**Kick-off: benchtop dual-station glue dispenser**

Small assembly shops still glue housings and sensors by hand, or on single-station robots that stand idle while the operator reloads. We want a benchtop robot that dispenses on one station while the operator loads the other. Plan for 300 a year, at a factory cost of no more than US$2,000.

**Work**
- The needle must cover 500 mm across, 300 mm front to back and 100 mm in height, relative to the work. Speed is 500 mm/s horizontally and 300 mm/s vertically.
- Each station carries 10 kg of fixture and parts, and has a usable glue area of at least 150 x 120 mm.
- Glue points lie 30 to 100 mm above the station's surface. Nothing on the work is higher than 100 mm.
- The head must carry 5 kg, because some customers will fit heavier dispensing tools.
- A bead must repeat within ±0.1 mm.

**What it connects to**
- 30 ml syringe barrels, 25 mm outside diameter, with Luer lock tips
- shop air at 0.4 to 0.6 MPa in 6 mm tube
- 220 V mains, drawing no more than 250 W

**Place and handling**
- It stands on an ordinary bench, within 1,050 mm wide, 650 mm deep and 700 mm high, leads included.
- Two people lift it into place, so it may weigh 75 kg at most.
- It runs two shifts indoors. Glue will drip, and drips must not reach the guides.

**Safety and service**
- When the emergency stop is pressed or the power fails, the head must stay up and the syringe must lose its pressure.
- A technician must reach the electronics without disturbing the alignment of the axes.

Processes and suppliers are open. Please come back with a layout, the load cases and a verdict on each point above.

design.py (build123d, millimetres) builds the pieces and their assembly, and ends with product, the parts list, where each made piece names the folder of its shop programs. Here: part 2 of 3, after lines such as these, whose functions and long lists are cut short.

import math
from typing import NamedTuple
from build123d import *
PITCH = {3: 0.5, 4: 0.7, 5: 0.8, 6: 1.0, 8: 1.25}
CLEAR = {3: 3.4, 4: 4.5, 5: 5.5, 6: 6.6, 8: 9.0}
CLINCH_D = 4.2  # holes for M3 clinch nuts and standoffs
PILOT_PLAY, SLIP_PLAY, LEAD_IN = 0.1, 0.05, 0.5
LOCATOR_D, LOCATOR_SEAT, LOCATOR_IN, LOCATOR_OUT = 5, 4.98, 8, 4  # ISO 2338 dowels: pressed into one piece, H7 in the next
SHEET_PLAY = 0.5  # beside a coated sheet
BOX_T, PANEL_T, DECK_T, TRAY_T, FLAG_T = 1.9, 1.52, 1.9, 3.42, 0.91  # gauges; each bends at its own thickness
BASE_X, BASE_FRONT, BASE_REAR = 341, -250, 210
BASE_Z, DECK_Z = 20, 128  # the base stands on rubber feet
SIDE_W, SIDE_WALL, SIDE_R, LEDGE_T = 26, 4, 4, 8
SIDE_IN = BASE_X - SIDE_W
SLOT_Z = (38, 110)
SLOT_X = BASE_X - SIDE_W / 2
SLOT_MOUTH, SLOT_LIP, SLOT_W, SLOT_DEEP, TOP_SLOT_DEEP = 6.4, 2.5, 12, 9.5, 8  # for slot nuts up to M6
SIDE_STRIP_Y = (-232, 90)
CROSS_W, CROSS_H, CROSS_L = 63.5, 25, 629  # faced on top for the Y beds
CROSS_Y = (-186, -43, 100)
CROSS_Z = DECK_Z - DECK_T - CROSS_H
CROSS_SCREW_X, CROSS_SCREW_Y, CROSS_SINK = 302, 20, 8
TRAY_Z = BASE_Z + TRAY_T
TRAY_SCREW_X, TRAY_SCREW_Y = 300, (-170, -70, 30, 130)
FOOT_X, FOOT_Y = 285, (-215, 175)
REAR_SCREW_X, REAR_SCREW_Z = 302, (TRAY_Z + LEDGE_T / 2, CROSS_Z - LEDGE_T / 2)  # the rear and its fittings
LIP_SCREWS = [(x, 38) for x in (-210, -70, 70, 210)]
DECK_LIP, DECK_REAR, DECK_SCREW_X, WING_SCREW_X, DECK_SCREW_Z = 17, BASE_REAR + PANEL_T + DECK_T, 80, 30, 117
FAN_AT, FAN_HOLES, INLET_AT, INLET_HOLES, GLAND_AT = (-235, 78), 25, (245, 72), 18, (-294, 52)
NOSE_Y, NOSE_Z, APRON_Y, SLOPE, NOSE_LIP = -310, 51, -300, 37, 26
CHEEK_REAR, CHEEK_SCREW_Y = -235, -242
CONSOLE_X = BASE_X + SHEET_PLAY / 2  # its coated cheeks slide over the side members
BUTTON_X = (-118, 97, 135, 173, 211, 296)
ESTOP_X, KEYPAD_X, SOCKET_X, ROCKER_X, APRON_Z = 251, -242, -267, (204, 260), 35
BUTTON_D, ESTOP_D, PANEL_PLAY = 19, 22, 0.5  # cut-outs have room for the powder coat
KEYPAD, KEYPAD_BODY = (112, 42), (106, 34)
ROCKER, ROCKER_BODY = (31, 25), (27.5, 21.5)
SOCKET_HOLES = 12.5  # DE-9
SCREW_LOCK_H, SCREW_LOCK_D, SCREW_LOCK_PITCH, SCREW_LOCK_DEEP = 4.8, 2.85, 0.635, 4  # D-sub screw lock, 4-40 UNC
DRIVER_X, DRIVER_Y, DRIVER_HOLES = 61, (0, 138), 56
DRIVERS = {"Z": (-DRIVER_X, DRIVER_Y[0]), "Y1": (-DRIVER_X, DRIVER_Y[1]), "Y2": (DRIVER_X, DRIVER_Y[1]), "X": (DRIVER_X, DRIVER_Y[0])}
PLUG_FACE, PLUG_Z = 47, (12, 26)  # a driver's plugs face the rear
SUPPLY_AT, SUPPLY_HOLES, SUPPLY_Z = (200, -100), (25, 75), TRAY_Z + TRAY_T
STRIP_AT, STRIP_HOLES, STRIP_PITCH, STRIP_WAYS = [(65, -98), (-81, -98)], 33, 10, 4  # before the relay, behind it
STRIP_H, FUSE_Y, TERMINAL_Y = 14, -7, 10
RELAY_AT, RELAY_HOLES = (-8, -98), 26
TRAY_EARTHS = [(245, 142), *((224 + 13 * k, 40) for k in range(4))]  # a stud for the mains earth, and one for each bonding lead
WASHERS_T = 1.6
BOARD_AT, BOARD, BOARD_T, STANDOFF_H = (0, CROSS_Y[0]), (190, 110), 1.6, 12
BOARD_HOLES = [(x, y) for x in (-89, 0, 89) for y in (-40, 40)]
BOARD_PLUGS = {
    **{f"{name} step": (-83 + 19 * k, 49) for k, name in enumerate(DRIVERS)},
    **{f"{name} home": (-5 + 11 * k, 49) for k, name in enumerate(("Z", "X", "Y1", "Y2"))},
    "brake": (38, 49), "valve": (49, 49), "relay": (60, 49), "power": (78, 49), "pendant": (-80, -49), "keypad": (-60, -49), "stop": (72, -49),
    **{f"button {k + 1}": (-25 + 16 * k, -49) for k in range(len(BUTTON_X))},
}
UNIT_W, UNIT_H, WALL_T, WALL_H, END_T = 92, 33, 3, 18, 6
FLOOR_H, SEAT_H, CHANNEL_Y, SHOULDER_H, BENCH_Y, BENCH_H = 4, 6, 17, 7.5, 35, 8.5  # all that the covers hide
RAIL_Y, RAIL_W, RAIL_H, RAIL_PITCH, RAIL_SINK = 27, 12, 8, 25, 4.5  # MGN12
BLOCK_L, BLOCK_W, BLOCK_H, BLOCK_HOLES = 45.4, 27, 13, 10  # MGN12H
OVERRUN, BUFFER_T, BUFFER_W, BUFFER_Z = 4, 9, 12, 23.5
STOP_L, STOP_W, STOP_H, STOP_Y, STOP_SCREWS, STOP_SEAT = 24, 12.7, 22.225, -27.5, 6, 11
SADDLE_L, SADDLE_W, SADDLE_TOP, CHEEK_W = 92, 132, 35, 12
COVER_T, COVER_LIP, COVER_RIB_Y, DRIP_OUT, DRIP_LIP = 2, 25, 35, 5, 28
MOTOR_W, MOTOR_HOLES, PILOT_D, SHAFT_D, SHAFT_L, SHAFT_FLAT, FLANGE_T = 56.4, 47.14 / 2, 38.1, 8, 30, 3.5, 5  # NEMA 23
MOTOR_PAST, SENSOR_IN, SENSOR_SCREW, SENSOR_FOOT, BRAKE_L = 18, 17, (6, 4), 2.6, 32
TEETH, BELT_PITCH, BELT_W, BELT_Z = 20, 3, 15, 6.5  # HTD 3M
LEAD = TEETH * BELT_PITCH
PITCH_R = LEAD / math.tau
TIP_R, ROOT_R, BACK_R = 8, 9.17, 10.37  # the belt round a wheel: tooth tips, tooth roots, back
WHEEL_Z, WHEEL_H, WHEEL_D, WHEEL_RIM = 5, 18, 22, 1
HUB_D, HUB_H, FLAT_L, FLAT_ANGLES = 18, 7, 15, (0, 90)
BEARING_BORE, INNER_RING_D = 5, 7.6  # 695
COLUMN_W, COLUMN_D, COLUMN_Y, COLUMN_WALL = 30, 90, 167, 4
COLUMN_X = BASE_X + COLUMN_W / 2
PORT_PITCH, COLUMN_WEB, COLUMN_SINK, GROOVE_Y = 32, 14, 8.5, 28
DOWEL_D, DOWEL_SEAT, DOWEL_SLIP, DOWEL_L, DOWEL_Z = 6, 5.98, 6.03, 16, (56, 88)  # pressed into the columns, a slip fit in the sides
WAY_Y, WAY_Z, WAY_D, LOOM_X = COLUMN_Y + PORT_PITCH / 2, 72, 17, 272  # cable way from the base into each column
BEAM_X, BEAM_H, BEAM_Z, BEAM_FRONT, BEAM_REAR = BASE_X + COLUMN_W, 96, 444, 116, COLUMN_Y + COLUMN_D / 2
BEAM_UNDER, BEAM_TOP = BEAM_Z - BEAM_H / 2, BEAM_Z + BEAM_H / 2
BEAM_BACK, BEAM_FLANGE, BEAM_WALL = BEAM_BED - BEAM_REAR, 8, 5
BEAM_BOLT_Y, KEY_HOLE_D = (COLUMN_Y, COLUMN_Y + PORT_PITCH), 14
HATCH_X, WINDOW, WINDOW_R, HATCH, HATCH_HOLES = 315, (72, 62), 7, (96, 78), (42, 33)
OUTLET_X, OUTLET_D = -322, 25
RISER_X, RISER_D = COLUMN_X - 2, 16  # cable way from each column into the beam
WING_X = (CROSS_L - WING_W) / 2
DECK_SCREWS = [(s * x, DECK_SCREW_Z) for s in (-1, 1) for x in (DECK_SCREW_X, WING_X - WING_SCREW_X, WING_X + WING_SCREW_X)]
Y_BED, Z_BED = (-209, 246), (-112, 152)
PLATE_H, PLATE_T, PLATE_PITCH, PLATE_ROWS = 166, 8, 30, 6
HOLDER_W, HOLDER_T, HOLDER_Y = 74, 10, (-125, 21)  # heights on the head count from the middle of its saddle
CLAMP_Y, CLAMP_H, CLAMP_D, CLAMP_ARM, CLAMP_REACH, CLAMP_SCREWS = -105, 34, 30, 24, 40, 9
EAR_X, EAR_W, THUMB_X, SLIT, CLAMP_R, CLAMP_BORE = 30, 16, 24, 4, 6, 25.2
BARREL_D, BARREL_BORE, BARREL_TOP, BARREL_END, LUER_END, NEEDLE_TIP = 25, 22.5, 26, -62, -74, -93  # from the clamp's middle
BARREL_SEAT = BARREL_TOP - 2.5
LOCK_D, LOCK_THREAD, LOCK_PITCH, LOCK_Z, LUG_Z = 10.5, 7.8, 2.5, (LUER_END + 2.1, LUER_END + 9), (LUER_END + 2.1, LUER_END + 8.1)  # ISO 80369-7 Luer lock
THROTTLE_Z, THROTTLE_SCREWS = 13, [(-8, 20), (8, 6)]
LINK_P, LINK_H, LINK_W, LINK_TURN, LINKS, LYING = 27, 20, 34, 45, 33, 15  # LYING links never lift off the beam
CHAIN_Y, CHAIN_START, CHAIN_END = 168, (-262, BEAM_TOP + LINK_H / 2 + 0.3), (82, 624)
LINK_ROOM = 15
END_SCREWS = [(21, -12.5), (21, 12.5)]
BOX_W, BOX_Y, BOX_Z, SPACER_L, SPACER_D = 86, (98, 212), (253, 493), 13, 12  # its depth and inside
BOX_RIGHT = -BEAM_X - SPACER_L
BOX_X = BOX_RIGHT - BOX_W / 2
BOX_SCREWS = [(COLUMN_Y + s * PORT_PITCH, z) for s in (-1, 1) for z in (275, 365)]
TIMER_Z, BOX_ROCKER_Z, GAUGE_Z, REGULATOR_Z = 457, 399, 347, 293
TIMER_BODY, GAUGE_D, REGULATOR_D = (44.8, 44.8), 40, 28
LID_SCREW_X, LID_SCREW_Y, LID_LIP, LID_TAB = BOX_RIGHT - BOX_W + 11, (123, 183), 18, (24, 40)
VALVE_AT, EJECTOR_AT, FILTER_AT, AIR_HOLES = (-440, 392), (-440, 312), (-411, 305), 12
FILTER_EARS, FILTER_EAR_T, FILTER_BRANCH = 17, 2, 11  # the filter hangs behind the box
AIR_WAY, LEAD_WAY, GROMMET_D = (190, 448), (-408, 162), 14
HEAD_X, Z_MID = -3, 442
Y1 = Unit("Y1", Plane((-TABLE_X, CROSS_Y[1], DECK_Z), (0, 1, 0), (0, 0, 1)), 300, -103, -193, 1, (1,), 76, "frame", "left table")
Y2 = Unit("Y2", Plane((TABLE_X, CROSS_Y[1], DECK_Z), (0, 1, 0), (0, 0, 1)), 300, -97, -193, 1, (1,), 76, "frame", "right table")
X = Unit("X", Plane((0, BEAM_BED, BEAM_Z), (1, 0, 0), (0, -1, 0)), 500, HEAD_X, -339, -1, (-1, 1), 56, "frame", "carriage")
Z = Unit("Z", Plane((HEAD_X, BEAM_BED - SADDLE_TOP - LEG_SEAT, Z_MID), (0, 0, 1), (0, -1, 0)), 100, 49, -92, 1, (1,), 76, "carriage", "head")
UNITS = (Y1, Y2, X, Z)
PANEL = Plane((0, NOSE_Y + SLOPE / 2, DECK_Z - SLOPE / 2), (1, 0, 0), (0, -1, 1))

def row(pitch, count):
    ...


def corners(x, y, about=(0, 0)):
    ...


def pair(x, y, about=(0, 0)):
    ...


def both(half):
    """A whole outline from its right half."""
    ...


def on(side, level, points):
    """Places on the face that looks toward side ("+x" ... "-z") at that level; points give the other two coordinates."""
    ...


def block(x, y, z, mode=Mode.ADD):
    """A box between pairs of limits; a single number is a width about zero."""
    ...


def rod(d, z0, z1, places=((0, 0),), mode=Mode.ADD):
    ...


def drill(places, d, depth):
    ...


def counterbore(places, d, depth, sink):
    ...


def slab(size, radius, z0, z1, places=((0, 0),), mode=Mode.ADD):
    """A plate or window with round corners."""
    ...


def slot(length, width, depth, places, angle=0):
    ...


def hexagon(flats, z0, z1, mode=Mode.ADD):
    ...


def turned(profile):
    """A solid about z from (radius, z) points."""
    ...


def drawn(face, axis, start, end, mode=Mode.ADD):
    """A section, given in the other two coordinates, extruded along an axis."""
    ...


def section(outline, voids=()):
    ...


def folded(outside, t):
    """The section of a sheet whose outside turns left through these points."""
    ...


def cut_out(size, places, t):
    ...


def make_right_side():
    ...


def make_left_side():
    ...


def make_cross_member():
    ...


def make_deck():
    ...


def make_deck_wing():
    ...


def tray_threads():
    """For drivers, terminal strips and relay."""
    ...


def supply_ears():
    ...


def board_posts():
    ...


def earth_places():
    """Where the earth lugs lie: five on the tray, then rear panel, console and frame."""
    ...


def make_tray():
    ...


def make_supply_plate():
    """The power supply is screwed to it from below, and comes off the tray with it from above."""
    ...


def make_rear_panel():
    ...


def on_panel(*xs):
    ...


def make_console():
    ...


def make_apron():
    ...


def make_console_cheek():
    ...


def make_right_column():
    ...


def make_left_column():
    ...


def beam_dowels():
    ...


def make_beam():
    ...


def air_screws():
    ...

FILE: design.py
def make_box():
    """Front, rear, top and bottom fold up from the wall that faces the column."""
    (front, rear), (low, top), left = BOX_Y, BOX_Z, BOX_RIGHT - BOX_W
    relief, seam, rim = 3 * BOX_T, BOX_T + 0.2, left + BOX_T
    with BuildPart() as box:
        drawn(folded([(rim, front), (BOX_RIGHT, front), (BOX_RIGHT, rear), (rim, rear)], BOX_T), "z", low + relief, top - relief)
        drawn(folded([(left, low), (BOX_RIGHT, low), (BOX_RIGHT, top), (left, top)], BOX_T), "y", front + relief, rear - relief)
        for y in (front, rear - BOX_T):
            block((rim, BOX_RIGHT - relief), (y, y + BOX_T), BOX_Z)
        for z in (low, top - BOX_T):
            block((left, BOX_RIGHT - relief), (front + seam, rear - seam), (z, z + BOX_T))
        cut_out(TIMER_BODY, on("-y", front, [(BOX_X, TIMER_Z)]), BOX_T)  # IEC 61554, 45 x 45
        cut_out(ROCKER_BODY, on("-y", front, [(BOX_X, BOX_ROCKER_Z)]), BOX_T)
        drill(on("-y", front, [(BOX_X, GAUGE_Z)]), GAUGE_D + PANEL_PLAY, BOX_T)
        drill(on("-y", front, [(BOX_X, REGULATOR_Z)]), REGULATOR_D + PANEL_PLAY, BOX_T)
        drill(on("+x", BOX_RIGHT, BOX_SCREWS), CLEAR[4], BOX_T)
        drill(on("+x", BOX_RIGHT, [AIR_WAY]) + on("-z", low, [LEAD_WAY]), GROMMET_D, BOX_T)
        slot(FILTER_BRANCH, GROMMET_D, BOX_T, on("+y", rear, [(FILTER_AT[0], FILTER_AT[1] + FILTER_BRANCH / 2)]), 90)  # the filter's two outlets
        drill(on("+y", rear, pair(FILTER_EARS, 0, FILTER_AT)), CLINCH_D, BOX_T)
        drill(on("+y", rear, [EJECTOR_AT]), 8, BOX_T)
        drill(on("+y", rear, air_screws()) + lid_screws(0), CLEAR[3], BOX_T)
    return box.part


def lid_screws(inset):
    points = [(LID_SCREW_X, y) for y in LID_SCREW_Y]
    return on("-z", BOX_Z[0] + inset, points) + on("+z", BOX_Z[1] - inset, points)


def make_box_lid():
    """It stops on the edges of the box's front and rear; its lips go in with play, and a tab at the rear pulls it off."""
    inset = BOX_T + SHEET_PLAY
    left, low, top = BOX_RIGHT - BOX_W, BOX_Z[0] + inset, BOX_Z[1] - inset
    with BuildPart() as lid:
        drawn(folded([(left + LID_LIP, top), (left, top), (left, low), (left + LID_LIP, low)], BOX_T), "y", BOX_Y[0] + inset, BOX_Y[1] - inset)
        block((left, left + BOX_T), BOX_Y, (low + 3 * BOX_T, top - 3 * BOX_T))
        slab(LID_TAB, 6, 0, BOX_T, on("+x", left, [(BOX_Y[1], sum(BOX_Z) / 2)]))
        drill(lid_screws(inset), CLINCH_D, BOX_T)
    return lid.part


def make_box_spacer():
    with BuildPart() as spacer:
        rod(SPACER_D, 0, SPACER_L)
        Hole(CLEAR[4] / 2)
    return spacer.part


def make_controller_board():
    with BuildPart() as board:
        block(*BOARD, (0, BOARD_T))
        drill(on("+z", BOARD_T, BOARD_HOLES), 3.2, BOARD_T)
    return board.part


# ================================================================ bought: fasteners
def make_cap_screw(d, length):
    head, key = {3: (5.5, 2.5), 4: (7, 3), 6: (10, 5), 8: (13, 6)}[d]
    with BuildPart() as screw:
        turned([(0, -length), (d / 2, -length), (d / 2, 0), (head / 2, 0), (head / 2, d), (0, d)])
        hexagon(key, d / 2, d, Mode.SUBTRACT)
    return screw.part


def make_sems_screw(d, length):
    """A cap screw with a captive spring washer and plain washer."""
    screw = Pos(0, 0, WASHERS_T) * make_cap_screw(d, length)
    with BuildPart() as sems:
        add(screw)
        rod(9, 0, WASHERS_T / 2)
        rod(d + 3.2, 0, WASHERS_T)
    return sems.part


def make_button_screw(d, length):
    high = 0.55 * d
    with BuildPart() as screw:
        turned([(0, -length), (d / 2, -length), (d / 2, 0), (0.95 * d, 0), (0.87 * d, 0.4 * high), (0.42 * d, high), (0, high)])
        hexagon({3: 2, 4: 2.5}[d], high / 4, high, Mode.SUBTRACT)
    return screw.part


def make_hex_screw(d, length, flats, high):
    with BuildPart() as screw:
        hexagon(flats, 0, high)
        rod(d, -length, 0)
    return screw.part


def make_set_screw(d, length):
    with BuildPart() as screw:
        rod(d, -length, 0)
        hexagon(d / 2, -1.5, 0, Mode.SUBTRACT)
    return screw.part


def make_nut(d, flats, high):
    with BuildPart() as nut:
        hexagon(flats, 0, high)
        Hole(d / 2)
    return nut.part


def make_lock_nut(d, flats, high, whole):
    with BuildPart() as nut:
        hexagon(flats, 0, high)
        rod(flats - 0.5, high, whole)
        Hole(d / 2)
    return nut.part


def make_ring(bore, d, high):
    with BuildPart() as ring:
        rod(d, 0, high)
        Hole(bore / 2)
    return ring.part


def make_pin(d, length):
    with BuildPart() as pin:
        rod(d, 0, length)
        chamfer(pin.edges().filter_by(GeomType.CIRCLE), d / 10)
    return pin.part


def make_clinch_nut():
    with BuildPart() as nut:
        rod(6.3, 0, 1.5)
        rod(CLINCH_D, -0.9, 0)
        Hole(1.5)
    return nut.part


def make_t_nut(d):
    with BuildPart() as nut:
        block(14, SLOT_W - 0.6, (0.5 - SLOT_DEEP, -SLOT_LIP))
        Hole(d / 2)
    return nut.part


def make_cover_post():
    high = UNIT_H - COVER_T - SEAT_H
    with BuildPart() as post:
        hexagon(7, 0, high)
        rod(4, -SEAT_H, 0)
        drill([(0, 0, high)], 4, 10)
    return post.part


def make_socket_screw():
    """It holds the DE-9 socket, and its head takes a locking screw of the pendant's plug."""
    with BuildPart() as screw:
        hexagon(5, 0, SCREW_LOCK_H)
        rod(3, -6, 0)
        drill([(0, 0, SCREW_LOCK_H)], SCREW_LOCK_D, SCREW_LOCK_DEEP)
    return screw.part


def make_thumb_screw():
    with BuildPart() as screw:
        turned([(0, -EAR_W), (2, -EAR_W), (2, 0), (4, 0), (4, 6), (7, 6), (7, 10), (0, 10)])
        rod(1, 6, 10, PolarLocations(7.1, 24).locations, Mode.SUBTRACT)
    return screw.part


def make_foot():
    with BuildPart() as foot:
        turned([(0, -BASE_Z), (16, -BASE_Z), (20, 0), (4, 0), (4, 12), (0, 12)])
    return foot.part


def make_slot_strip(start, end):
    a = SLOT_MOUTH / 2
    with BuildPart() as strip:
        drawn(section(both([(a - 0.9, -1), (a - 0.9, -5), (a - 0.3, -5), (a + 0.3, -SLOT_LIP), (a, -SLOT_LIP), (a, 0)])), "y", start, end)
    return strip.part


def make_grommet(d, wall, bore):
    """With no bore it is a blanking plug."""
    r = d / 2
    with BuildPart() as grommet:
        turned([(r - 1.5, -wall - 2), (r - 0.5, -wall - 2), (r + 0.5, -wall), (r, -wall), (r, 0), (r + 1.5, 0), (r + 1, 1), (bore / 2, 1), (bore / 2, 0), (r - 1.5, -0.5)])
    return grommet.part


def make_cable_clamp():
    """It hangs by its stud from the rear cross member."""
    middle = WAY_Z - CROSS_Z
    with BuildPart() as clamp:
        hexagon(8, middle, 0)
        rod(4, 0, 6)
        block(22, 10, (middle - 7, middle + 7))
        block(18, 10, (middle - 5, middle + 4), Mode.SUBTRACT)
    return clamp.part


def make_gland():
    with BuildPart() as gland:
        hexagon(19, 0, 3.5)
        turned([(0, -8), (8, -8), (8, 0), (7.6, 5.5), (10.6, 5.5), (10.6, 19), (7.6, 25), (0, 25)])
        Hole(5)  # its seal has a hole for each of two leads
    return gland.part


# ================================================================ bought: guides and drives
def rail_outline(play=0):
    y = RAIL_W / 2 + play
    return both([(y, 0), (y, 4.5 + play), (y - 1, 5 + play), (y - 1, 6 - play), (y, 6.5 - play), (y, RAIL_H + play)])


def make_rail(length):
    holes = on("+z", RAIL_H, [(x, 0) for x in row(RAIL_PITCH, round(length / RAIL_PITCH))])
    with BuildPart() as rail:
        drawn(section(rail_outline()), "x", -length / 2, length / 2)
        counterbore(holes, 3, RAIL_H, RAIL_SINK)
    return rail.part


def make_guide_block():
    with BuildPart() as guide:
        block(32.4, BLOCK_W, (3, BLOCK_H))
        block(BLOCK_L, BLOCK_W - 1, (3, BLOCK_H - 0.5))  # end caps and wipers
        drawn(section(rail_outline(0.03)), "x", -BLOCK_L / 2, BLOCK_L / 2, Mode.SUBTRACT)
        drill(on("+z", BLOCK_H, corners(BLOCK_HOLES, BLOCK_HOLES)), 3, 4)
    return guide.part


def make_buffer():
    with BuildPart() as buffer:
        block(BUFFER_T, BUFFER_W, BUFFER_T)
    return buffer.part


def make_motor(length):
    with BuildPart() as motor:
        slab((MOTOR_W, MOTOR_W), 4, -length, 0)
        slab((19, 19), 4, -length, -FLANGE_T, corners(MOTOR_W / 2, MOTOR_W / 2), Mode.SUBTRACT)
        rod(PILOT_D, 0, 1.6)
        chamfer(motor.edges().sort_by(Axis.Z)[-1], LEAD_IN)
        block((-MOTOR_W / 2 - 5, 0), 16, (3 - length, 13 - length))  # socket
        drill(corners(MOTOR_HOLES, MOTOR_HOLES), CLEAR[4], FLANGE_T)
        rod(SHAFT_D + 0.06, -45.1, 1.6, mode=Mode.SUBTRACT)
        rod(36.4, -40.1, -9.9, mode=Mode.SUBTRACT)
    return motor.part


def make_rotor():
    with BuildPart() as rotor:
        rod(SHAFT_D, -45, SHAFT_L)
        chamfer(rotor.edges().sort_by(Axis.Z)[-1], 0.4)
        rod(36, -40, -10)
        with Locations(*(Rot(Z=angle) for angle in FLAT_ANGLES)):
            block((SHAFT_FLAT, SHAFT_D), SHAFT_D, (SHAFT_L - FLAT_L, SHAFT_L), Mode.SUBTRACT)
    return rotor.part


def make_brake():
    with BuildPart() as brake:
        rod(52, -BRAKE_L, 0)
        chamfer(brake.edges().sort_by(Axis.Z)[0], 2)
        block((-30, 0), 8, (-27, -19))  # socket
    return brake.part


def toothed_wheel():
    rod(2 * ROOT_R, 0, WHEEL_H)
    rod(2.1, 0, WHEEL_H, PolarLocations(8.9, TEETH).locations, Mode.SUBTRACT)
    rod(WHEEL_D, 0, WHEEL_RIM)
    rod(WHEEL_D, WHEEL_H - WHEEL_RIM, WHEEL_H)


def hub_screws(radius):
    return [Rot(Z=angle) * on("+x", radius, [(0, WHEEL_H + HUB_H / 2)])[0] for angle in FLAT_ANGLES]


def make_pulley():
    """Its hub stands over belt and bed, with a set screw on each of the shaft's two flats."""
    with BuildPart() as pulley:
        toothed_wheel()
        rod(HUB_D, WHEEL_H, WHEEL_H + HUB_H)
        Hole(SHAFT_D / 2 + 0.01)
        drill(hub_screws(HUB_D / 2), 4, HUB_D / 2)
    return pulley.part


def make_idler():
    """The wheel, with the outer rings of its two bearings."""
    with BuildPart() as idler:
        toothed_wheel()
        Hole((INNER_RING_D + PILOT_PLAY) / 2)
    return idler.part


def make_belt(span):
    """From the pulley's axis back to the idler's; its two ends meet in the anchor."""
    half = span + LEAD / 2

    def point(s, r):
        """At s along the pitch line, r from the line of centres."""
        if s >= half:
            x, y = point(s - half, r)
            return -span - x, -y
        angle = max(s - span, 0) / PITCH_R
        return min(s - span, 0) + r * math.sin(angle), -r * math.cos(angle)

    tooth = ((-0.85, ROOT_R), (-0.4, TIP_R), (0.4, TIP_R), (0.85, ROOT_R))
    inside = [point((k * BELT_PITCH + s) % (2 * half), r) for k in range(round(2 * half / BELT_PITCH)) for s, r in tooth]
    with BuildSketch() as back, Locations((-span / 2, 0)):
        SlotCenterToCenter(span, 2 * BACK_R)
    with BuildPart() as belt:
        extrude(Face(back.wire(), [Wire.make_polygon(inside)]), BELT_W, dir=(0, 0, 1), clean=False)
    return belt.part


def make_home_sensor():
    with BuildPart() as sensor:
        block((-3, 9), 13.4, (0, SENSOR_FOOT))
        block(6, 13.4, (0, 12))
        block(6, 6, (4.5, 12), Mode.SUBTRACT)
        drill(on("+z", SENSOR_FOOT, pair(0, SENSOR_SCREW[1], (SENSOR_SCREW[0], 0))), 3.2, SENSOR_FOOT)
    return sensor.part


def link_ears(x, to, outer):
    """A link's side plates from x = to up to the joint at x: outer ones have holes, inner ones pins."""
    y0, y1 = (LINK_W / 2 - 2, LINK_W / 2) if outer else (LINK_W / 2 - 4.2, LINK_W / 2 - 2.2)
    joint = on("+y", 0, [(x, 0)]) + on("-y", 0, [(x, 0)])
    rod(LINK_H, y0, y1, joint)
    for s in (-1, 1):
        block((x, to), (s * y0, s * y1), LINK_H)
    rod(7.2 if outer else 7, y0, LINK_W / 2, joint, Mode.SUBTRACT if outer else Mode.ADD)


def make_chain_link():
    waist, room = (LINK_H / 2 + 0.5, LINK_P - LINK_H / 2 - 0.5), LINK_W - 8.8
    with BuildPart() as link:
        block(waist, LINK_W, LINK_H)
        block((0.6, LINK_P - 0.6), room, (-LINK_H / 2, 0))
        block((5, LINK_P - 5), room, (0, LINK_H / 2))
        block((0, LINK_P), room, LINK_ROOM, Mode.SUBTRACT)
        link_ears(0, waist[0], False)
        link_ears(LINK_P, waist[1], True)
    return link.part


def make_chain_end(outer, drop):
    """An end bracket: ears for the first or last link, and a foot that lies drop under the joint."""
    with BuildPart() as end:
        link_ears(0, -LINK_H / 2 - 4, outer)
        block((-28, -LINK_H / 2 - 1), LINK_W, (-drop, -LINK_ROOM / 2))
        block((-17, -14), 24, (-LINK_ROOM / 2, 5))  # strain relief
        block((-17, -14), 21, 6, Mode.SUBTRACT)
        drill(on("+z", -LINK_ROOM / 2, [(-x, y) for x, y in END_SCREWS]), CLEAR[3], drop)
    return end.part


# ================================================================ bought: electrics
def snap_body(size, depth, panel):
    """The body of a panel unit, with a spring barb at each end."""
    slab(size, 0.6, -depth, 0)
    for s in (-1, 1):
        x = s * size[0] / 2
        drawn(section([(x, -panel), (x + s * 0.6, -panel), (x, -panel - 4)]), "y", -4, 4)
        block((x - s, x - 2.5 * s), size[1], (-14, 0), Mode.SUBTRACT)
        block((x, x - s), size[1], (-0.3, 0), Mode.SUBTRACT)


def make_rocker(panel):
    with BuildPart() as rocker:
        snap_body(ROCKER_BODY, 20, panel)
        slab(ROCKER, 1, 0, 2.5)
        block(21, 17, (0.5, 2.5), Mode.SUBTRACT)
        for x, y in corners(5, 5):
            block((x - 0.4, x + 0.4), (y - 3, y + 3), (-28, -20))
    return rocker.part


def make_rocker_key():
    with BuildPart() as key:
        drawn(section([(-10.4, 0.5), (10.4, 0.5), (10.4, 3), (0, 3.6), (-10.4, 7)]), "y", -8.4, 8.4)
    return key.part


def make_button():
    with BuildPart() as button:
        turned([(0, -32), (7, -32), (7, -20), (BUTTON_D / 2, -20), (BUTTON_D / 2, 0), (11, 0), (11, 0.8), (9.5, 2), (7.6, 2), (7.6, 1), (7, 1), (7, 2), (0, 2)])
    return button.part


def make_stop_switch():
    with BuildPart() as switch:
        turned([(0, -16), (ESTOP_D / 2, -16), (ESTOP_D / 2, 0), (13.5, 0), (13.5, 3), (8, 4), (8, 7), (0, 7)])
        block(15, 15, (-38, -16))
    return switch.part


def make_stop_mushroom():
    with BuildPart() as cap:
        rod(30, 7, 19)
        fillet(cap.edges().sort_by(Axis.Z)[-1], 6)
    return cap.part


def make_keypad():
    with BuildPart() as keypad:
        snap_body(KEYPAD_BODY, 20, PANEL_T)
        slab(KEYPAD, 3, 0, 2)
        slab((102, 36), 2, 1.4, 2, mode=Mode.SUBTRACT)
        block((-45, -15), (1, 13), (1.4, 2.2))  # display
    return keypad.part


def make_keypad_foil():
    keys = [*((x, -9) for x in (-41, -30, -19)), (5, 8), (27, 8), (16, 3), (5, -3), (27, -3), (16, -9), (41, 3), (41, -9)]
    with BuildPart() as foil:
        slab((102, 36), 2, 1.4, 2)
        block((-45, -15), (1, 13), (1.4, 2), Mode.SUBTRACT)
        slab((8.5, 7.5), 1.5, 2, 2.7, keys)
    return foil.part


def make_pendant_socket():
    with BuildPart() as socket:
        slab((31, 12.5), 1, -4, 0)
        drawn(section(both([(7, -3.9), (8.2, 3.9)])), "z", -10, 6)
        drill(pair(SOCKET_HOLES, 0), 3, 4)
        drill(on("+z", 6, [(x, 1.4) for x in row(2.77, 5)] + [(x, -1.4) for x in row(2.77, 4)]), 1.1, 4)
    return socket.part


def make_driver():
    with BuildPart() as driver:
        block(75.5, 118, (0, 3))
        block(75.5, 102, (3, 34))
        for x in row(8, 8):
            block((x - 2, x + 2), 102, (3, 9), Mode.SUBTRACT)  # heat sink
        block((37, PLUG_FACE), (-46, -14), PLUG_Z)  # step, direction, enable and alarm plug
        block((37, PLUG_FACE), (-6, 42), PLUG_Z)  # supply and motor plug
        slot(6, CLEAR[4], 3, on("+z", 3, pair(0, DRIVER_HOLES + 3)), 90)
    return driver.part


def make_power_supply():
    with BuildPart() as supply:
        block(115, 215, (0, 30))
        block(95, (-107.5, -92), (16, 30), Mode.SUBTRACT)  # terminals
        rod(6, 16, 18, [(x, -100) for x in row(9.5, 9)])
        drill([(0, 55, 30)], 56, 1.5)  # fan
        drill(on("-z", 0, corners(*SUPPLY_HOLES)), 4, 4)  # its maker allows 3 of screw
    return supply.part


def strip_ways(y, at=(0, 0)):
    """The fused ways of a terminal strip, then its feed."""
    return [(at[0] + x, at[1] + y) for x in row(STRIP_PITCH, STRIP_WAYS + 1)]


def fuse_blades(t, mode):
    with Locations(*pair(0, 4)):
        block(t, 2.8, (-7.5, 0), mode)


def make_terminal_strip():
    with BuildPart() as strip:
        block(2 * STRIP_HOLES + 10, 16, (0, 3))
        slab(((STRIP_WAYS + 1) * STRIP_PITCH + 2, 34), 2, 0, STRIP_H)
        rod(6, STRIP_H, STRIP_H + 2, strip_ways(TERMINAL_Y))
        with Locations(*on("+z", STRIP_H, strip_ways(FUSE_Y)[:STRIP_WAYS])):
            fuse_blades(0.76, Mode.SUBTRACT)  # spring contacts
        drill(on("+z", 3, pair(STRIP_HOLES, 0)), CLEAR[4], 3)
    return strip.part


def make_fuse():
    """ISO 8820-3, mini blade."""
    with BuildPart() as fuse:
        slab((3.8, 11), 0.6, 0, 8.8)
        fuse_blades(0.8, Mode.ADD)
    return fuse.part


def make_relay():
    with BuildPart() as relay:
        block(2 * RELAY_HOLES + 10, 16, (0, 3))
        slab((40, 34), 2, 0, 34)
        for x, y in corners(10, 8):
            block((x - 3, x + 3), (y - 0.4, y + 0.4), (34, 42))
        drill(on("+z", 3, pair(RELAY_HOLES, 0)), CLEAR[4], 3)
    return relay.part


def make_mains_inlet():
    with BuildPart() as inlet:
        slab((44, 35), 5, 0, 3)
        slab((27, 31), 1, -22, 0)
        drawn(section(both([(8, -13), (12, -9), (12, 3)])), "z", -14, 3, Mode.SUBTRACT)
        for x, y in ((-7, -3), (7, -3), (0, -7)):
            block((x - 1, x + 1), (y - 2, y + 2), (-14, -1))
        block(22, (6, 14), (3, 4))  # fuse drawer
        drill(on("+z", 3, pair(INLET_HOLES, 0)), CLEAR[3], 3)
    return inlet.part


def make_fan():
    with BuildPart() as fan:
        slab((60, 60), 4, 0, 15)
        Hole(28.5)
        rod(24, 0, 14)
        with PolarLocations(20, 7), Locations(Pos(0, 0, 7) * Rot(X=40)):
            Box(18, 12, 1)
        drill(on("+z", 15, corners(FAN_HOLES, FAN_HOLES)), CLEAR[4], 15)
    return fan.part


def make_earth_lug():
    with BuildPart() as lug:
        rod(9, 0, 0.8)
        block(4, (0, 16), (0, 0.8))
        block(4, (9, 16), (0, 4))
        Hole(2.15)
    return lug.part


def make_timer():
    with BuildPart() as timer:
        snap_body(TIMER_BODY, 64, BOX_T)
        slab((48, 48), 2, 0, 5)
        block(38, (-6, 19), (4.4, 5), Mode.SUBTRACT)  # display
        slab((7, 6), 1, 5, 5.8, [(x, -15) for x in row(10, 4)])
    return timer.part


# ================================================================ bought: air and glue
def push_in(places, tube=6):
    """Push-in fittings for air tube."""
    rod(tube + 5, 0, 8, places)
    rod(tube, 1, 8, places, Mode.SUBTRACT)


def make_gauge():
    with BuildPart() as gauge:
        turned([(0, -20), (GAUGE_D / 2, -20), (GAUGE_D / 2, 0), (22.5, 0), (22.5, 4), (21, 6), (19, 6), (19, 2), (0, 2)])
        rod(4, 2, 4.5)
        drawn(section([(-4, -2.6), (-2.6, -4), (11, 11)]), "z", 3.8, 4.4)  # pointer
        push_in(on("-z", -20, [(0, 0)]), 4)
    return gauge.part


def make_gauge_dial():
    with BuildPart() as dial:
        rod(38, 2, 3)
        Hole(2)
        with PolarLocations(16, 11, -45, 270, endpoint=True), Locations((0, 0, 3)):
            Box(4, 0.8, 0.8, mode=Mode.SUBTRACT)
    return dial.part


def make_regulator():
    with BuildPart() as regulator:
        slab((44, 40), 4, -56, 0)
        rod(REGULATOR_D, 0, 9)
        push_in(on("-z", -56, [(FILTER_AT[0] - BOX_X, FILTER_AT[1] - REGULATOR_Z)]) + on("+y", 20, [(VALVE_AT[0] - BOX_X, -46)]))
        push_in(on("+y", 20, [(0, -46)]), 4)
    return regulator.part


def make_regulator_knob():
    with BuildPart() as knob:
        turned([(0, 9), (13, 9), (13, 16), (12, 34), (10, 36), (0, 36)])
        rod(3, 17, 36, PolarLocations(13, 12).locations, Mode.SUBTRACT)
    return knob.part


def air_body(width, high, deep):
    """A pneumatic unit on the box's rear wall, with two M3 threads in its back."""
    slab((width, high), 2, 0, deep)
    drill(on("-z", 0, pair(0, AIR_HOLES)), 3, 7)


def make_air_filter():
    """It hangs outside on the box's rear, where its bowl is seen, drained and unscrewed; both outlets pass through the wall."""
    with BuildPart() as unit:
        slab((25, 34), 2, 0, 25)
        slab((2 * FILTER_EARS + 8, 12), 2, 0, FILTER_EAR_T)
        drill(on("+z", FILTER_EAR_T, pair(FILTER_EARS, 0)), CLEAR[3], FILTER_EAR_T)
        rod(21, 0, 24, on("-y", -17, [(0, 14)]))  # bowl
        rod(8, 24, 33, on("-y", -17, [(0, 14)]))  # drain cock
        push_in(on("+z", 25, [(0, 0)]) + on("-z", 0, [(0, 0)]))
        push_in(on("-z", 0, [(0, FILTER_BRANCH)]), 4)
    return unit.part


def make_solenoid_valve():
    with BuildPart() as valve:
        air_body(20, 48, 26)
        block(22, (-2, 22), (26, 52))  # coil
        push_in(on("+z", 26, [(0, -14)]) + on("+y", 24, [(0, BOX_Y[1] - BOX_T - AIR_WAY[0])]))
        push_in(on("-y", -24, [(0, 9)]), 4)
    return valve.part


def make_ejector():
    with BuildPart() as ejector:
        air_body(16, 36, 18)
        push_in(on("+y", 18, [(0, 9)]) + on("+z", 18, [(0, 0)]), 4)  # vacuum, supply
        rod(7, -8, 0)  # needle that sets the suck-back
        rod(11, 0, 18, on("-y", -18, [(0, 9)]))  # silencer
    return ejector.part


def make_throttle():
    with BuildPart() as valve:
        slab((24, 24), 3, 0, 15, [(0, THROTTLE_Z)])
        push_in(on("+y", THROTTLE_Z + 12, [(0, 9)]), 4)
        push_in(on("-y", THROTTLE_Z - 12, [(0, 9)]))
        rod(5, 0, 10, on("+x", 12, [(THROTTLE_Z, 9)]))
        rod(9, 9, 14, on("+x", 12, [(THROTTLE_Z, 9)]))
        drill(on("+z", 15, THROTTLE_SCREWS), CLEAR[3], 15)
    return valve.part


def make_syringe():
    r, bore = BARREL_D / 2, BARREL_BORE / 2
    with BuildPart() as barrel:
        slab((41, 27), 9, BARREL_SEAT, BARREL_TOP)
        Hole(bore)
        turned([(1, LUER_END), (2, LUER_END), (2.27, LOCK_Z[1]),  # Luer cone
                (LOCK_THREAD / 2, LOCK_Z[1]), (LOCK_THREAD / 2, LOCK_Z[0]), (LOCK_D / 2, LOCK_Z[0]), (LOCK_D / 2, BARREL_END - 2),  # threaded collar
                (r, BARREL_END), (r, BARREL_TOP), (bore, BARREL_TOP), (bore, BARREL_END + 1), (1, BARREL_END - 1.5)])
    return barrel.part


def make_piston():
    r = BARREL_BORE / 2 + 0.04  # its lip wipes the wall
    with BuildPart() as piston:
        turned([(0, -8), (r, -5), (r, 8), (r - 1, 8), (r - 1, -4), (0, -6.5)])
    return piston.part


def make_needle():
    """The thread on its hub draws it onto the barrel's cone, and holds it against the 10 N of a shot."""
    low, top = LUG_Z
    with BuildPart() as needle:
        turned([(0.3, NEEDLE_TIP), (0.6, NEEDLE_TIP), (2.9, LUER_END - 1), (3.1, low), (LOCK_THREAD / 2, low), (LOCK_THREAD / 2, top), (2.24, top), (1.99, LUER_END)])
    return needle.part


def make_air_adapter():
    """It goes in crosswise; a quarter turn hooks it under the barrel's flange."""
    with BuildPart() as adapter:
        drawn(section(both([(21.5, 0), (21.5, -2.6), (16, -2.6), (16, -6), (24.5, -6), (24.5, 5), (20, 8), (6, 11)])), "y", -8, 8)
        turned([(0, -10), (11, -10), (11, -7.4), (9.6, -7.4), (9.6, -4.6), (11, -4.6), (11, 0), (12.5, 0), (12.5, 5), (4, 12), (4, 22), (3, 26), (0, 26)])
        Hole(1.25)
    return adapter.part


def make_o_ring():
    with BuildPart() as ring:
        Torus(10.5, 1)
    return ring.part


# ================================================================ the chain's lie, and the leads
def chain_pins(headings):
    pins = [CHAIN_START]
    for angle in map(math.radians, headings):
        pins.append((pins[-1][0] + LINK_P * math.cos(angle), pins[-1][1] + LINK_P * math.sin(angle)))
    return pins


def chain_headings(x):
    """Each link's heading with the carriage at x: flat on the beam, round the tightest bend, then an even curve up to the bracket."""
    start, bend = 20 + x / (2 * LINK_P), 155
    for _ in range(200):
        end = start + bend / LINK_TURN
        headings = [max(k - start, 0) * LINK_TURN if k <= end else bend + (180 - bend) * (k - end) / (LINKS - end) for k in range(LINKS)]
        last = chain_pins(headings)[-1]
        start += (x + CHAIN_END[0] - last[0]) / 80
        bend -= (CHAIN_END[1] - last[1]) / 5
    return headings


def chain_turns(x):
    headings = chain_headings(x)
    return [b - a for a, b in zip([0, *headings], headings)]


def lead(d, points, finish="black rubber"):
    """A cable or tube through corner points, rounded at each; a body's name in the list holds for the points after it."""
    body, way = "frame", []
    for p in points:
        if isinstance(p, str):
            body = p
        else:
            way.append((body, Vector(*p)))
    runs = [b - a for (_, a), (_, b) in zip(way, way[1:])]
    through = [(*way[0], runs[0])]
    for (body, p), a, b in zip(way[1:], runs, runs[1:]):
        back = 3.2 * d * math.tan(math.radians(a.get_angle(b)) / 2)
        through += [(body, p - a.normalized() * back, a), (body, p + b.normalized() * back, b)] if back > 1 else [(body, p, a + b)]
    through.append((*way[-1], runs[-1]))
    return {"d": d, "finish": finish, "through": [[body, [*p], [*run.normalized()]] for body, p, run in through]}


def over(start, z, *via):
    """Up from a terminal to the height z, and along at that height."""
    return [start, *((x, y, z) for x, y, *_ in (start, *via))]


def hop(start, end, z, *via):
    return [*over(start, z, *via, end), end]

def harness():
    board = {name: (BOARD_AT[0] + x, BOARD_AT[1] + y, BASE_Z + STANDOFF_H + BOARD_T) for name, (x, y) in BOARD_PLUGS.items()}
    signal, feed, phases = ({name: (x + dx, y + PLUG_FACE, TRAY_Z + sum(PLUG_Z) / 2) for name, (x, y) in DRIVERS.items()} for dx in (30, 0, -30))
    steady, switched = ([(*way, TRAY_Z + STRIP_H + 2) for way in strip_ways(TERMINAL_Y, at)] for at in STRIP_AT)
    supply = [(SUPPLY_AT[0] + x, SUPPLY_AT[1] + 100, SUPPLY_Z + 18) for x in row(9.5, 9)]
    relay = [(x, y, TRAY_Z + 42) for x, y in corners(10, 8, RELAY_AT)]
    inlet = (INLET_AT[0], BASE_REAR + PANEL_T - 22, INLET_AT[1])
    earth, *bonds, rear_earth, console_earth, frame_earth = ((*(p * Pos(0, 12, 4)).position,) for p in earth_places())
    plug = lambda face, out, z: [face, (face[0], face[1] + out, face[2]), (face[0], face[1] + out, z)]
    leftward = lambda name, x, y, z: over(board[name], z, (board[name][0] - 20, y), (x, y), (x, 10))
    behind = lambda x, deep: [PANEL.from_local_coords((x, 0, -deep)), PANEL.from_local_coords((x, 0, -50))]
    down = lambda end, z: over(end, z)[::-1]
    apron = lambda x, deep, z: [(x, APRON_Y + deep, APRON_Z + 3), (x, APRON_Y + 50, APRON_Z + 3), (x, APRON_Y + 75, z)]
    socket = lambda u: u.plane.from_local_coords((u.motor - MOTOR_W / 2 - 5, 0, 8 - u.motor_l))
    eye = lambda u, z: u.plane.from_local_coords((u.sensor, 0, z))
    riser = lambda side, y: [(side * (LOOM_X - y), 60, WAY_Z - 2), (side * (LOOM_X - y), WAY_Y + y, WAY_Z - 2), (side * (COLUMN_X + 3), WAY_Y + y, WAY_Z - 2),
                             (side * RISER_X, WAY_Y + y, BEAM_UNDER - 20)]
    pins = chain_pins(chain_headings(HEAD_X))

    def chain(y):
        points = [(OUTLET_X, CHAIN_Y + y, CHAIN_START[1]), (pins[LYING][0], CHAIN_Y + y, CHAIN_START[1])]
        for k in range(LYING, LINKS):
            points += [f"link {k + 1}", ((pins[k][0] + pins[k + 1][0]) / 2, CHAIN_Y + y, (pins[k][1] + pins[k + 1][1]) / 2)]
        return [*points, "carriage", (HEAD_X + CHAIN_END[0] - 15, CHAIN_Y + y, CHAIN_END[1])]

    to_z = lambda y: [*riser(-1, y + 3.5), (-RISER_X, WAY_Y + y + 3.5, BEAM_Z - 25), (OUTLET_X, CHAIN_Y + y, BEAM_Z + 20), *chain(y)]
    to_box = lambda x: [(GLAND_AT[0] + x, 150, GLAND_AT[1]), (GLAND_AT[0] + x, 258 + x, GLAND_AT[1]), (-380 + x, 258 + x, GLAND_AT[1]), (-394 + x, 190, 122),
                        (LEAD_WAY[0] + x, LEAD_WAY[1], BOX_Z[0] - 15), (LEAD_WAY[0] + x, LEAD_WAY[1], BOX_Z[0] + 12), (BOX_RIGHT - 10, 170 - x, 290)]
    z_top, z_motor, z_bed = Z_MID + Z_BED[1] + END_T + 9, Z_MID + Z.motor, Z.plane.origin.Y
    syringe_y, syringe_z = z_bed - SADDLE_TOP - PLATE_T - HOLDER_T - CLAMP_REACH, Z_MID + Z.at + CLAMP_Y + BARREL_TOP + 26
    front, rear, air = BOX_Y[0], BOX_Y[1] - BOX_T, "#3a7fd0 plastic"
    return [
        # mains and earth
        lead(6, [*apron(ROCKER_X[1] + 5, 28, INLET_AT[1]), (inlet[0], 120, inlet[2]), inlet]),
        lead(6, [*apron(ROCKER_X[1] - 5, 28, 66), *down(supply[8], 66)]),
        lead(3, [(earth[0], inlet[1], inlet[2] - 8), *down(earth, inlet[2] - 8)], "green plastic"),
        lead(3, hop(bonds[0], supply[6], 58), "green plastic"),
        lead(3, [rear_earth, (rear_earth[0], BASE_REAR - 25, rear_earth[2]), (rear_earth[0], 150, 88), *down(bonds[1], 88)], "green plastic"),
        lead(3, [*over(console_earth, 67, (console_earth[0], -200)), (console_earth[0], 0, 63), *down(bonds[2], 63)], "green plastic"),
        lead(3, hop(frame_earth, bonds[3], 47), "green plastic"),
        # 24 V
        lead(6, hop(supply[1], steady[-1], 66), "red plastic"),
        lead(4, hop(steady[3], board["power"], 58), "red plastic"),
        lead(4, [*over(steady[2], 62, (steady[2][0], -60), (FAN_AT[0] + 28, -60)), (FAN_AT[0] + 28, BASE_REAR - 15, 62)], "red plastic"),
        lead(5, hop(steady[0], relay[3], 82), "red plastic"),
        lead(5, hop(relay[1], switched[-1], 82), "red plastic"),
        *(lead(4, [*plug(feed[name], 14, 69), *down(way, 69)], "red plastic") for name, way in zip(("Y1", "Z", "Y2", "X"), switched)),
        lead(4, hop(switched[3], board["power"], 58, (switched[3][0], -126), (55, -126)), "red plastic"),
        # stop circuit, a core for each channel, and the relay's coil
        lead(3, [*apron(ROCKER_X[0] - 5, 28, 56), *down(board["stop"], 56)], "red plastic"),
        lead(3, [*apron(ROCKER_X[0] + 5, 28, 68), *behind(ESTOP_X - 4, 38)[::-1]], "red plastic"),
        lead(3, [*behind(ESTOP_X + 4, 38), (ESTOP_X, -240, 62), *down(board["stop"], 62)], "red plastic"),
        lead(3, hop(board["relay"], relay[2], 76), "red plastic"),
        # signals
        *(lead(4, [*plug(signal[name], 14, z), *down(board[f"{name} step"], z)], "grey plastic") for name, z in zip(DRIVERS, (88, 93) * 2)),
        *(lead(4, [*behind(x, 32), (x, -236, 68 + 4 * k), *down(board[f"button {k + 1}"], 68 + 4 * k)], "grey plastic") for k, x in enumerate(BUTTON_X)),
        lead(4, [*behind(KEYPAD_X, 20), *down(board["keypad"], 72)], "grey plastic"),
        lead(4, [*apron(SOCKET_X, PANEL_T + 10, 58), *down(board["pendant"], 58)], "grey plastic"),
        *(lead(3, hop(board[f"{u.name} home"], eye(u, FLOOR_H), 98, (board[f"{u.name} home"][0], 95)), "grey plastic") for u in (Y1, Y2)),
        lead(3, [*leftward("X home", -272, -120, 78), *((x + 3, y, z + 4) for x, y, z in riser(-1, 1)),
                 (3 - RISER_X, WAY_Y + 1, BEAM_Z - 25), (X.sensor, WAY_Y, BEAM_Z), eye(X, FLOOR_H)], "grey plastic"),
        lead(3, [*leftward("Z home", -268, -124, 74), *to_z(1.5), (HEAD_X + 36, CHAIN_Y + 1.5, CHAIN_END[1]),
                 (HEAD_X + 36, 128, z_motor), (HEAD_X + 36, 128, Z_MID + Z.sensor), (HEAD_X, 128, Z_MID + Z.sensor), eye(Z, FLOOR_H)], "grey plastic"),
        # motors and brake
        *(lead(5, [*plug(phases[u.name], 17, 76), (phases[u.name][0], 105, 76), (socket(u).X, 105, socket(u).Z), socket(u)]) for u in (Y1, Y2)),
        lead(5, [*plug(phases["X"], 25, 76), *riser(1, 0), (RISER_X, WAY_Y, BEAM_Z + 34), (245, socket(X).Y, BEAM_Z + 34), (245, socket(X).Y, BEAM_Z), socket(X)]),
        lead(5, [*plug(phases["Z"], 25, 76), *to_z(-7.5), (HEAD_X + 35, CHAIN_Y - 7.5, CHAIN_END[1]), *down((HEAD_X, z_bed + Z.motor_l - 8, z_motor + MOTOR_W / 2 + 5), CHAIN_END[1])]),
        lead(3.5, [*leftward("brake", -276, -128, 83), *to_z(-2.5), *down((HEAD_X, CHAIN_Y - 2.5, z_motor + 30), CHAIN_END[1])]),
        # pressure box
        lead(4, [*over(steady[1], 57, (steady[1][0], -52), (GLAND_AT[0] + 2.2, -52)), *to_box(2.2), (BOX_RIGHT - 10, 160, BOX_ROCKER_Z - 5),
                 (BOX_X + 5, front + 42, BOX_ROCKER_Z - 5), (BOX_X + 5, front + 28, BOX_ROCKER_Z - 5)]),
        lead(4, [*leftward("valve", GLAND_AT[0] - 2.2, -122, GLAND_AT[1]), *to_box(-2.2), (BOX_RIGHT - 10, 172, VALVE_AT[1] + 10), (VALVE_AT[0] + 11, 172, VALVE_AT[1] + 10)]),
        lead(2.5, [(BOX_X - 5, front + 28, BOX_ROCKER_Z + 5), (BOX_X - 5, front + 38, BOX_ROCKER_Z + 5), (BOX_X, front + 50, 424), (BOX_X, front + 80, 424),
                   (BOX_X, front + 80, TIMER_Z), (BOX_X, front + 64, TIMER_Z)], "red plastic"),
        lead(4, [(VALVE_AT[0], front + 64, TIMER_Z), *down((VALVE_AT[0], front + 79, VALVE_AT[1] + 22), TIMER_Z)], "red plastic"),
        # air: filter, regulator and gauge, valve, throttle, syringe; the filter also feeds the ejector, which draws on the valve's exhaust
        lead(6, [(FILTER_AT[0], BOX_Y[1] - 8, FILTER_AT[1]), (FILTER_AT[0], front + BOX_T + 64, FILTER_AT[1])], air),
        lead(4, [*over((BOX_X, front + BOX_T + 46, REGULATOR_Z + 28), GAUGE_Z), (BOX_X, front + 28, GAUGE_Z)], air),
        lead(6, [*over((VALVE_AT[0], front + BOX_T + 46, REGULATOR_Z + 28), VALVE_AT[1] - 14), (VALVE_AT[0], rear - 34, VALVE_AT[1] - 14)], air),
        lead(4, [*((FILTER_AT[0], y, FILTER_AT[1] + FILTER_BRANCH) for y in (BOX_Y[1] - 8, rear - 42)), *((EJECTOR_AT[0], rear - y, EJECTOR_AT[1]) for y in (42, 26))], air),
        lead(4, [(VALVE_AT[0], rear - 9, VALVE_AT[1] - 32), (EJECTOR_AT[0], rear - 9, EJECTOR_AT[1] + 26)], air),
        lead(6, [*over((VALVE_AT[0], AIR_WAY[0], VALVE_AT[1] + 32), AIR_WAY[1], (-BEAM_X, AIR_WAY[0]), (OUTLET_X, CHAIN_Y + 6.5)), *chain(6.5),
                 (HEAD_X - 12, CHAIN_Y + 6.5, CHAIN_END[1]), (HEAD_X - 12, z_bed + 55, z_top + 5), (HEAD_X, z_bed + 25, z_top), (HEAD_X, z_bed - THROTTLE_Z + 20, z_top)]),
        # the head's hose is about 320 long; with Z at the bottom its ends are 280 apart
        {"d": 4, "finish": "#e8e8e0 plastic", "through": [
            ["carriage", [HEAD_X, z_bed - THROTTLE_Z - 20, z_top], [0, -1, 0]], ["head", [HEAD_X, syringe_y - 82, syringe_z + 88], [0, 0, -1]],
            ["head", [HEAD_X, syringe_y, syringe_z], [0, 0, -1]]]},
    ]


def names(piece, count, first=1):
    return [f"{piece}-{first + k}" for k in range(count)]


def of(unit, piece, count=1):
    """One axis's copies of a piece that every axis has."""
    return names(piece, count, 1 + count * UNITS.index(unit))


def put(copies, way, travel=60):
    return {"put": [copies] if isinstance(copies, str) else copies, "from": [*way], "travel": travel}


def thread(d, start, end, male=False, pitch=None):
    return {"male": male, "d": d, "pitch": pitch or PITCH[d], "from": [*start], "to": [*end]}


def made(material, finish, *pieces):
    return {name: {"folder": name.lower().replace(" ", "_"), "material": material, "finish": finish} for name in pieces}


def bought(name, material, finish, grams, *threads):
    return {"bought": name, "material": material, "finish": finish, "grams": grams, **({"threads": [*threads]} if threads else {})}


if __name__ == "__main__":
    def copies(piece, places):
        return [place * piece for place in places]

    def on_beds(places):
        return [u.bed * p for u in UNITS for p in places(u)]

    def on_saddles(places):
        return [u.saddle * p for u in UNITS for p in places]

    def on_idlers(z):
        return on_beds(lambda u: [Pos(u.idler, 0, z)])

    def on_sides(level, points):
        return on("-x", -level, points) + on("+x", level, points)

    def dowels(places):
        return copies(make_pin(LOCATOR_D, LOCATOR_IN + LOCATOR_OUT), [p * Pos(0, 0, -LOCATOR_IN) for p in places])

    def buffer_place(u, end):
        on_end = u is Z and end < 0  # the one under the head has its long side along the axis
        return Pos(end * (u.rail + (BUFFER_W if on_end else BUFFER_T)) / 2, STOP_Y, BUFFER_Z) * Rot(Z=90 * on_end)

    SIDES = (-1, 1)
    motors = {u.name: u.bed * Pos(u.motor, 0) for u in UNITS}
    ends = {u.name: [u.bed * Plane((x, 0, 0), (0, s, 0), (s, 0, 0)).location for s, x in zip(SIDES, bed)] for u, bed in ((Y1, Y_BED), (Y2, Y_BED), (Z, Z_BED))}
    tables = [u.saddle * Pos(0, 0, SADDLE_TOP) * Rot(Z=-90) for u in (Y1, Y2)]
    plate = Z.saddle * Pos(0, 0, SADDLE_TOP) * Rot(Z=-90)
    holder = plate * Pos(0, 0, PLATE_T)
    syringe = Pos((holder * Pos(0, CLAMP_Y, HOLDER_T + CLAMP_REACH)).position)
    throttle = ends["Z"][1] * Pos(0, 0, END_T)
    hatches = [X.bed * p for p in on("-z", BEAM_BACK, pair(HATCH_X, 0))]
    beam_bolts = [(s * COLUMN_X, y) for s in SIDES for y in BEAM_BOLT_Y]
    column_screws = [(COLUMN_Y + s * PORT_PITCH, z) for s in SIDES for z in SLOT_Z]
    cheek_screws = [(CHEEK_SCREW_Y, z) for z in SLOT_Z]
    rockers = on("-y", APRON_Y, [(x, APRON_Z) for x in ROCKER_X])
    timer, box_rocker, gauge, regulator = on("-y", BOX_Y[0], [(BOX_X, z) for z in (TIMER_Z, BOX_ROCKER_Z, GAUGE_Z, REGULATOR_Z)])
    valve, ejector = on("-y", BOX_Y[1] - BOX_T, [VALVE_AT, EJECTOR_AT])
    filter_screws = pair(FILTER_EARS, 0, FILTER_AT)
    steady_ways, switched_ways = (on("+z", TRAY_Z + STRIP_H, strip_ways(FUSE_Y, at)[:STRIP_WAYS]) for at in STRIP_AT)
    rear_face, inside = BASE_REAR + PANEL_T, Pos(0, 0, -PANEL_T) * Rot(X=180)
    earths = earth_places()
    headings = chain_headings(HEAD_X)
    pins = [(x, CHAIN_Y, z) for x, z in chain_pins(headings)]

    assembly = Compound(children=[
        # base
        Location() * make_left_side(),  # Left side-1
        Location() * make_right_side(),  # Right side-1
        *copies(make_slot_strip(BASE_FRONT, BASE_REAR), on("+z", DECK_Z, pair(SLOT_X, 0))),  # Slot strip
        *copies(make_slot_strip(*SIDE_STRIP_Y), [p * Rot(Z=-90) for p in on_sides(BASE_X, [(0, z) for z in SLOT_Z])]),  # Side strip
        *copies(make_grommet(WAY_D, SIDE_W + COLUMN_WALL, WAY_D - 3), on_sides(-SIDE_IN, [(WAY_Y, WAY_Z)])[::-1]),  # Side grommet
        *dowels(on("+z", CROSS_Z, [(s * CROSS_SCREW_X, y) for s in SIDES for y in CROSS_Y])),  # Frame dowel
        *copies(make_cross_member(), [Pos(0, y, CROSS_Z) for y in CROSS_Y]),  # Cross member
        *copies(make_cap_screw(6, 25), on("+z", CROSS_Z + CROSS_H - CROSS_SINK, [p for y in CROSS_Y for p in corners(CROSS_SCREW_X, CROSS_SCREW_Y, (0, y))])),  # Frame screw
        Pos(0, 0, DECK_Z) * make_deck(),  # Deck-1
        *copies(make_deck_wing(), on("+z", DECK_Z, pair(WING_X, 0))),  # Deck wing
        *copies(make_clinch_nut(), on("-y", BASE_REAR, DECK_SCREWS)),  # Deck nut
        *copies(make_cable_clamp(), on("+z", CROSS_Z, pair(LOOM_X, 0, (0, CROSS_Y[2])))),  # Cable clamp
        Location() * make_tray(),  # Tray-1
        *copies(make_button_screw(4, 10), on("-z", BASE_Z, [(s * TRAY_SCREW_X, y) for s in SIDES for y in TRAY_SCREW_Y])),  # Tray screw
        *copies(make_foot(), on("+z", BASE_Z, [(s * FOOT_X, y) for s in SIDES for y in FOOT_Y])),  # Foot
        Location() * make_rear_panel(),  # Rear panel-1
        *copies(make_button_screw(4, 10), on("+y", rear_face, [(s * REAR_SCREW_X, z) for s in SIDES for z in REAR_SCREW_Z])),  # Rear screw
        *copies(make_button_screw(3, 6), on("+y", rear_face, LIP_SCREWS) + on("+y", DECK_REAR, DECK_SCREWS)),  # Lip screw
        on("-y", BASE_REAR, [FAN_AT])[0] * make_fan(),  # Fan-1
        *copies(make_button_screw(4, 25), on("+y", rear_face, corners(FAN_HOLES, FAN_HOLES, FAN_AT))),  # Fan screw
        *copies(make_lock_nut(4, 7, 3.2, 5), on("-y", BASE_REAR - 15, corners(FAN_HOLES, FAN_HOLES, FAN_AT))),  # Fan nut
        on("+y", rear_face, [INLET_AT])[0] * make_mains_inlet(),  # Mains inlet-1
        *copies(make_button_screw(3, 8), on("+y", rear_face + 3, pair(INLET_HOLES, 0, INLET_AT))),  # Inlet screw
        *copies(make_nut(3, 5.5, 2.4), on("-y", BASE_REAR, pair(INLET_HOLES, 0, INLET_AT))),  # Inlet nut
        on("+y", rear_face, [GLAND_AT])[0] * make_gland(),  # Gland-1
        on("-y", BASE_REAR, [GLAND_AT])[0] * make_nut(16, 22, 5),  # Gland nut-1
        # electrics on the tray
        *copies(make_driver(), [p * Rot(Z=90) for p in on("+z", TRAY_Z, DRIVERS.values())]),  # Driver
        *copies(make_terminal_strip(), on("+z", TRAY_Z, STRIP_AT)),  # Terminal strip
        steady_ways[0] * make_fuse(),  # Relay fuse-1
        *copies(make_fuse(), steady_ways[1:]),  # Control fuse
        *copies(make_fuse(), switched_ways),  # Driver fuse
        Pos(*RELAY_AT, TRAY_Z) * make_relay(),  # Relay-1
        *copies(make_sems_screw(3, 8), on("+z", TRAY_Z + 3, tray_threads()) + on("+z", SUPPLY_Z, supply_ears())),  # Driver screw
        Pos(*SUPPLY_AT, TRAY_Z) * make_supply_plate(),  # Supply plate-1
        Pos(*SUPPLY_AT, SUPPLY_Z) * Rot(Z=180) * make_power_supply(),  # Power supply-1
        *copies(make_sems_screw(4, 8), on("-z", TRAY_Z, corners(*SUPPLY_HOLES, SUPPLY_AT))),  # Supply screw
        *copies(make_pin(4, 12), [p * Pos(0, 0, -t) for p, t in zip(earths, [TRAY_T] * len(TRAY_EARTHS) + [PANEL_T] * 2)]),  # Earth stud
        *copies(make_earth_lug(), earths),  # Earth lug
        *copies(make_lock_nut(4, 7, 3.2, 5), [p * Pos(0, 0, 0.8) for p in earths[:-1]]),  # Earth nut
        earths[-1] * Pos(0, 0, 0.8) * make_sems_screw(4, 8),  # Earth screw-1
        *copies(make_ring(3, CLINCH_D, STANDOFF_H), on("+z", BASE_Z, board_posts())),  # Standoff
        Pos(*BOARD_AT, BASE_Z + STANDOFF_H) * make_controller_board(),  # Controller board-1
        *copies(make_button_screw(3, 6), on("+z", BASE_Z + STANDOFF_H + BOARD_T, board_posts())),  # Board screw
        # console
        Location() * make_console(),  # Console-1
        Location() * make_apron(),  # Apron-1
        *copies(make_console_cheek(), [Pos(-CONSOLE_X - PANEL_T, 0), Pos(CONSOLE_X, 0)]),  # Console cheek
        *copies(make_t_nut(4), on_sides(BASE_X, cheek_screws)),  # Console nut
        *copies(make_button_screw(4, 10), on_sides(CONSOLE_X + PANEL_T, cheek_screws)),  # Console screw
        *copies(make_button(), on_panel(*BUTTON_X)),  # Button
        *copies(make_nut(BUTTON_D, 22, 3), [p * inside for p in on_panel(*BUTTON_X)]),  # Button nut
        on_panel(ESTOP_X)[0] * make_stop_switch(),  # Stop switch-1
        on_panel(ESTOP_X)[0] * make_stop_mushroom(),  # Stop mushroom-1
        on_panel(ESTOP_X)[0] * inside * make_nut(ESTOP_D, 27, 5),  # Stop nut-1
        on_panel(KEYPAD_X)[0] * make_keypad(),  # Keypad-1
        on_panel(KEYPAD_X)[0] * make_keypad_foil(),  # Keypad foil-1
        *copies(make_rocker(PANEL_T), rockers),  # Rocker
        *copies(make_rocker_key(), rockers),  # Rocker key
        on("-y", APRON_Y + PANEL_T, [(SOCKET_X, APRON_Z)])[0] * make_pendant_socket(),  # Pendant socket-1
        *copies(make_socket_screw(), on("-y", APRON_Y, pair(SOCKET_HOLES, 0, (SOCKET_X, APRON_Z)))),  # Socket screw
        # bridge
        Pos(-COLUMN_X, COLUMN_Y) * make_left_column(),  # Left column-1
        Pos(COLUMN_X, COLUMN_Y) * make_right_column(),  # Right column-1
        *copies(make_pin(DOWEL_D, DOWEL_L), on_sides(BASE_X - SIDE_WALL, [(COLUMN_Y, z) for z in DOWEL_Z])),  # Dowel
        *copies(make_t_nut(6), on_sides(BASE_X, column_screws)),  # Column nut
        *copies(make_cap_screw(6, 30), on_sides(BEAM_X - COLUMN_SINK, column_screws)),  # Column screw
        *dowels(on("+z", BEAM_UNDER, beam_dowels())),  # Beam dowel
        X.bed * make_beam(),  # Beam-1
        *copies(make_cap_screw(8, 25), on("+z", BEAM_UNDER + BEAM_FLANGE, beam_bolts)),  # Beam bolt
        *copies(make_grommet(KEY_HOLE_D, BEAM_FLANGE, 0), on("+z", BEAM_TOP, beam_bolts)),  # Blanking plug
        Pos(OUTLET_X, CHAIN_Y, BEAM_TOP) * make_grommet(OUTLET_D, BEAM_FLANGE, OUTLET_D - 3),  # Beam grommet-1
        *copies(make_grommet(RISER_D, BEAM_FLANGE, RISER_D - 3), on("+z", BEAM_UNDER + BEAM_FLANGE, pair(RISER_X, 0, (0, WAY_Y)))),  # Riser grommet
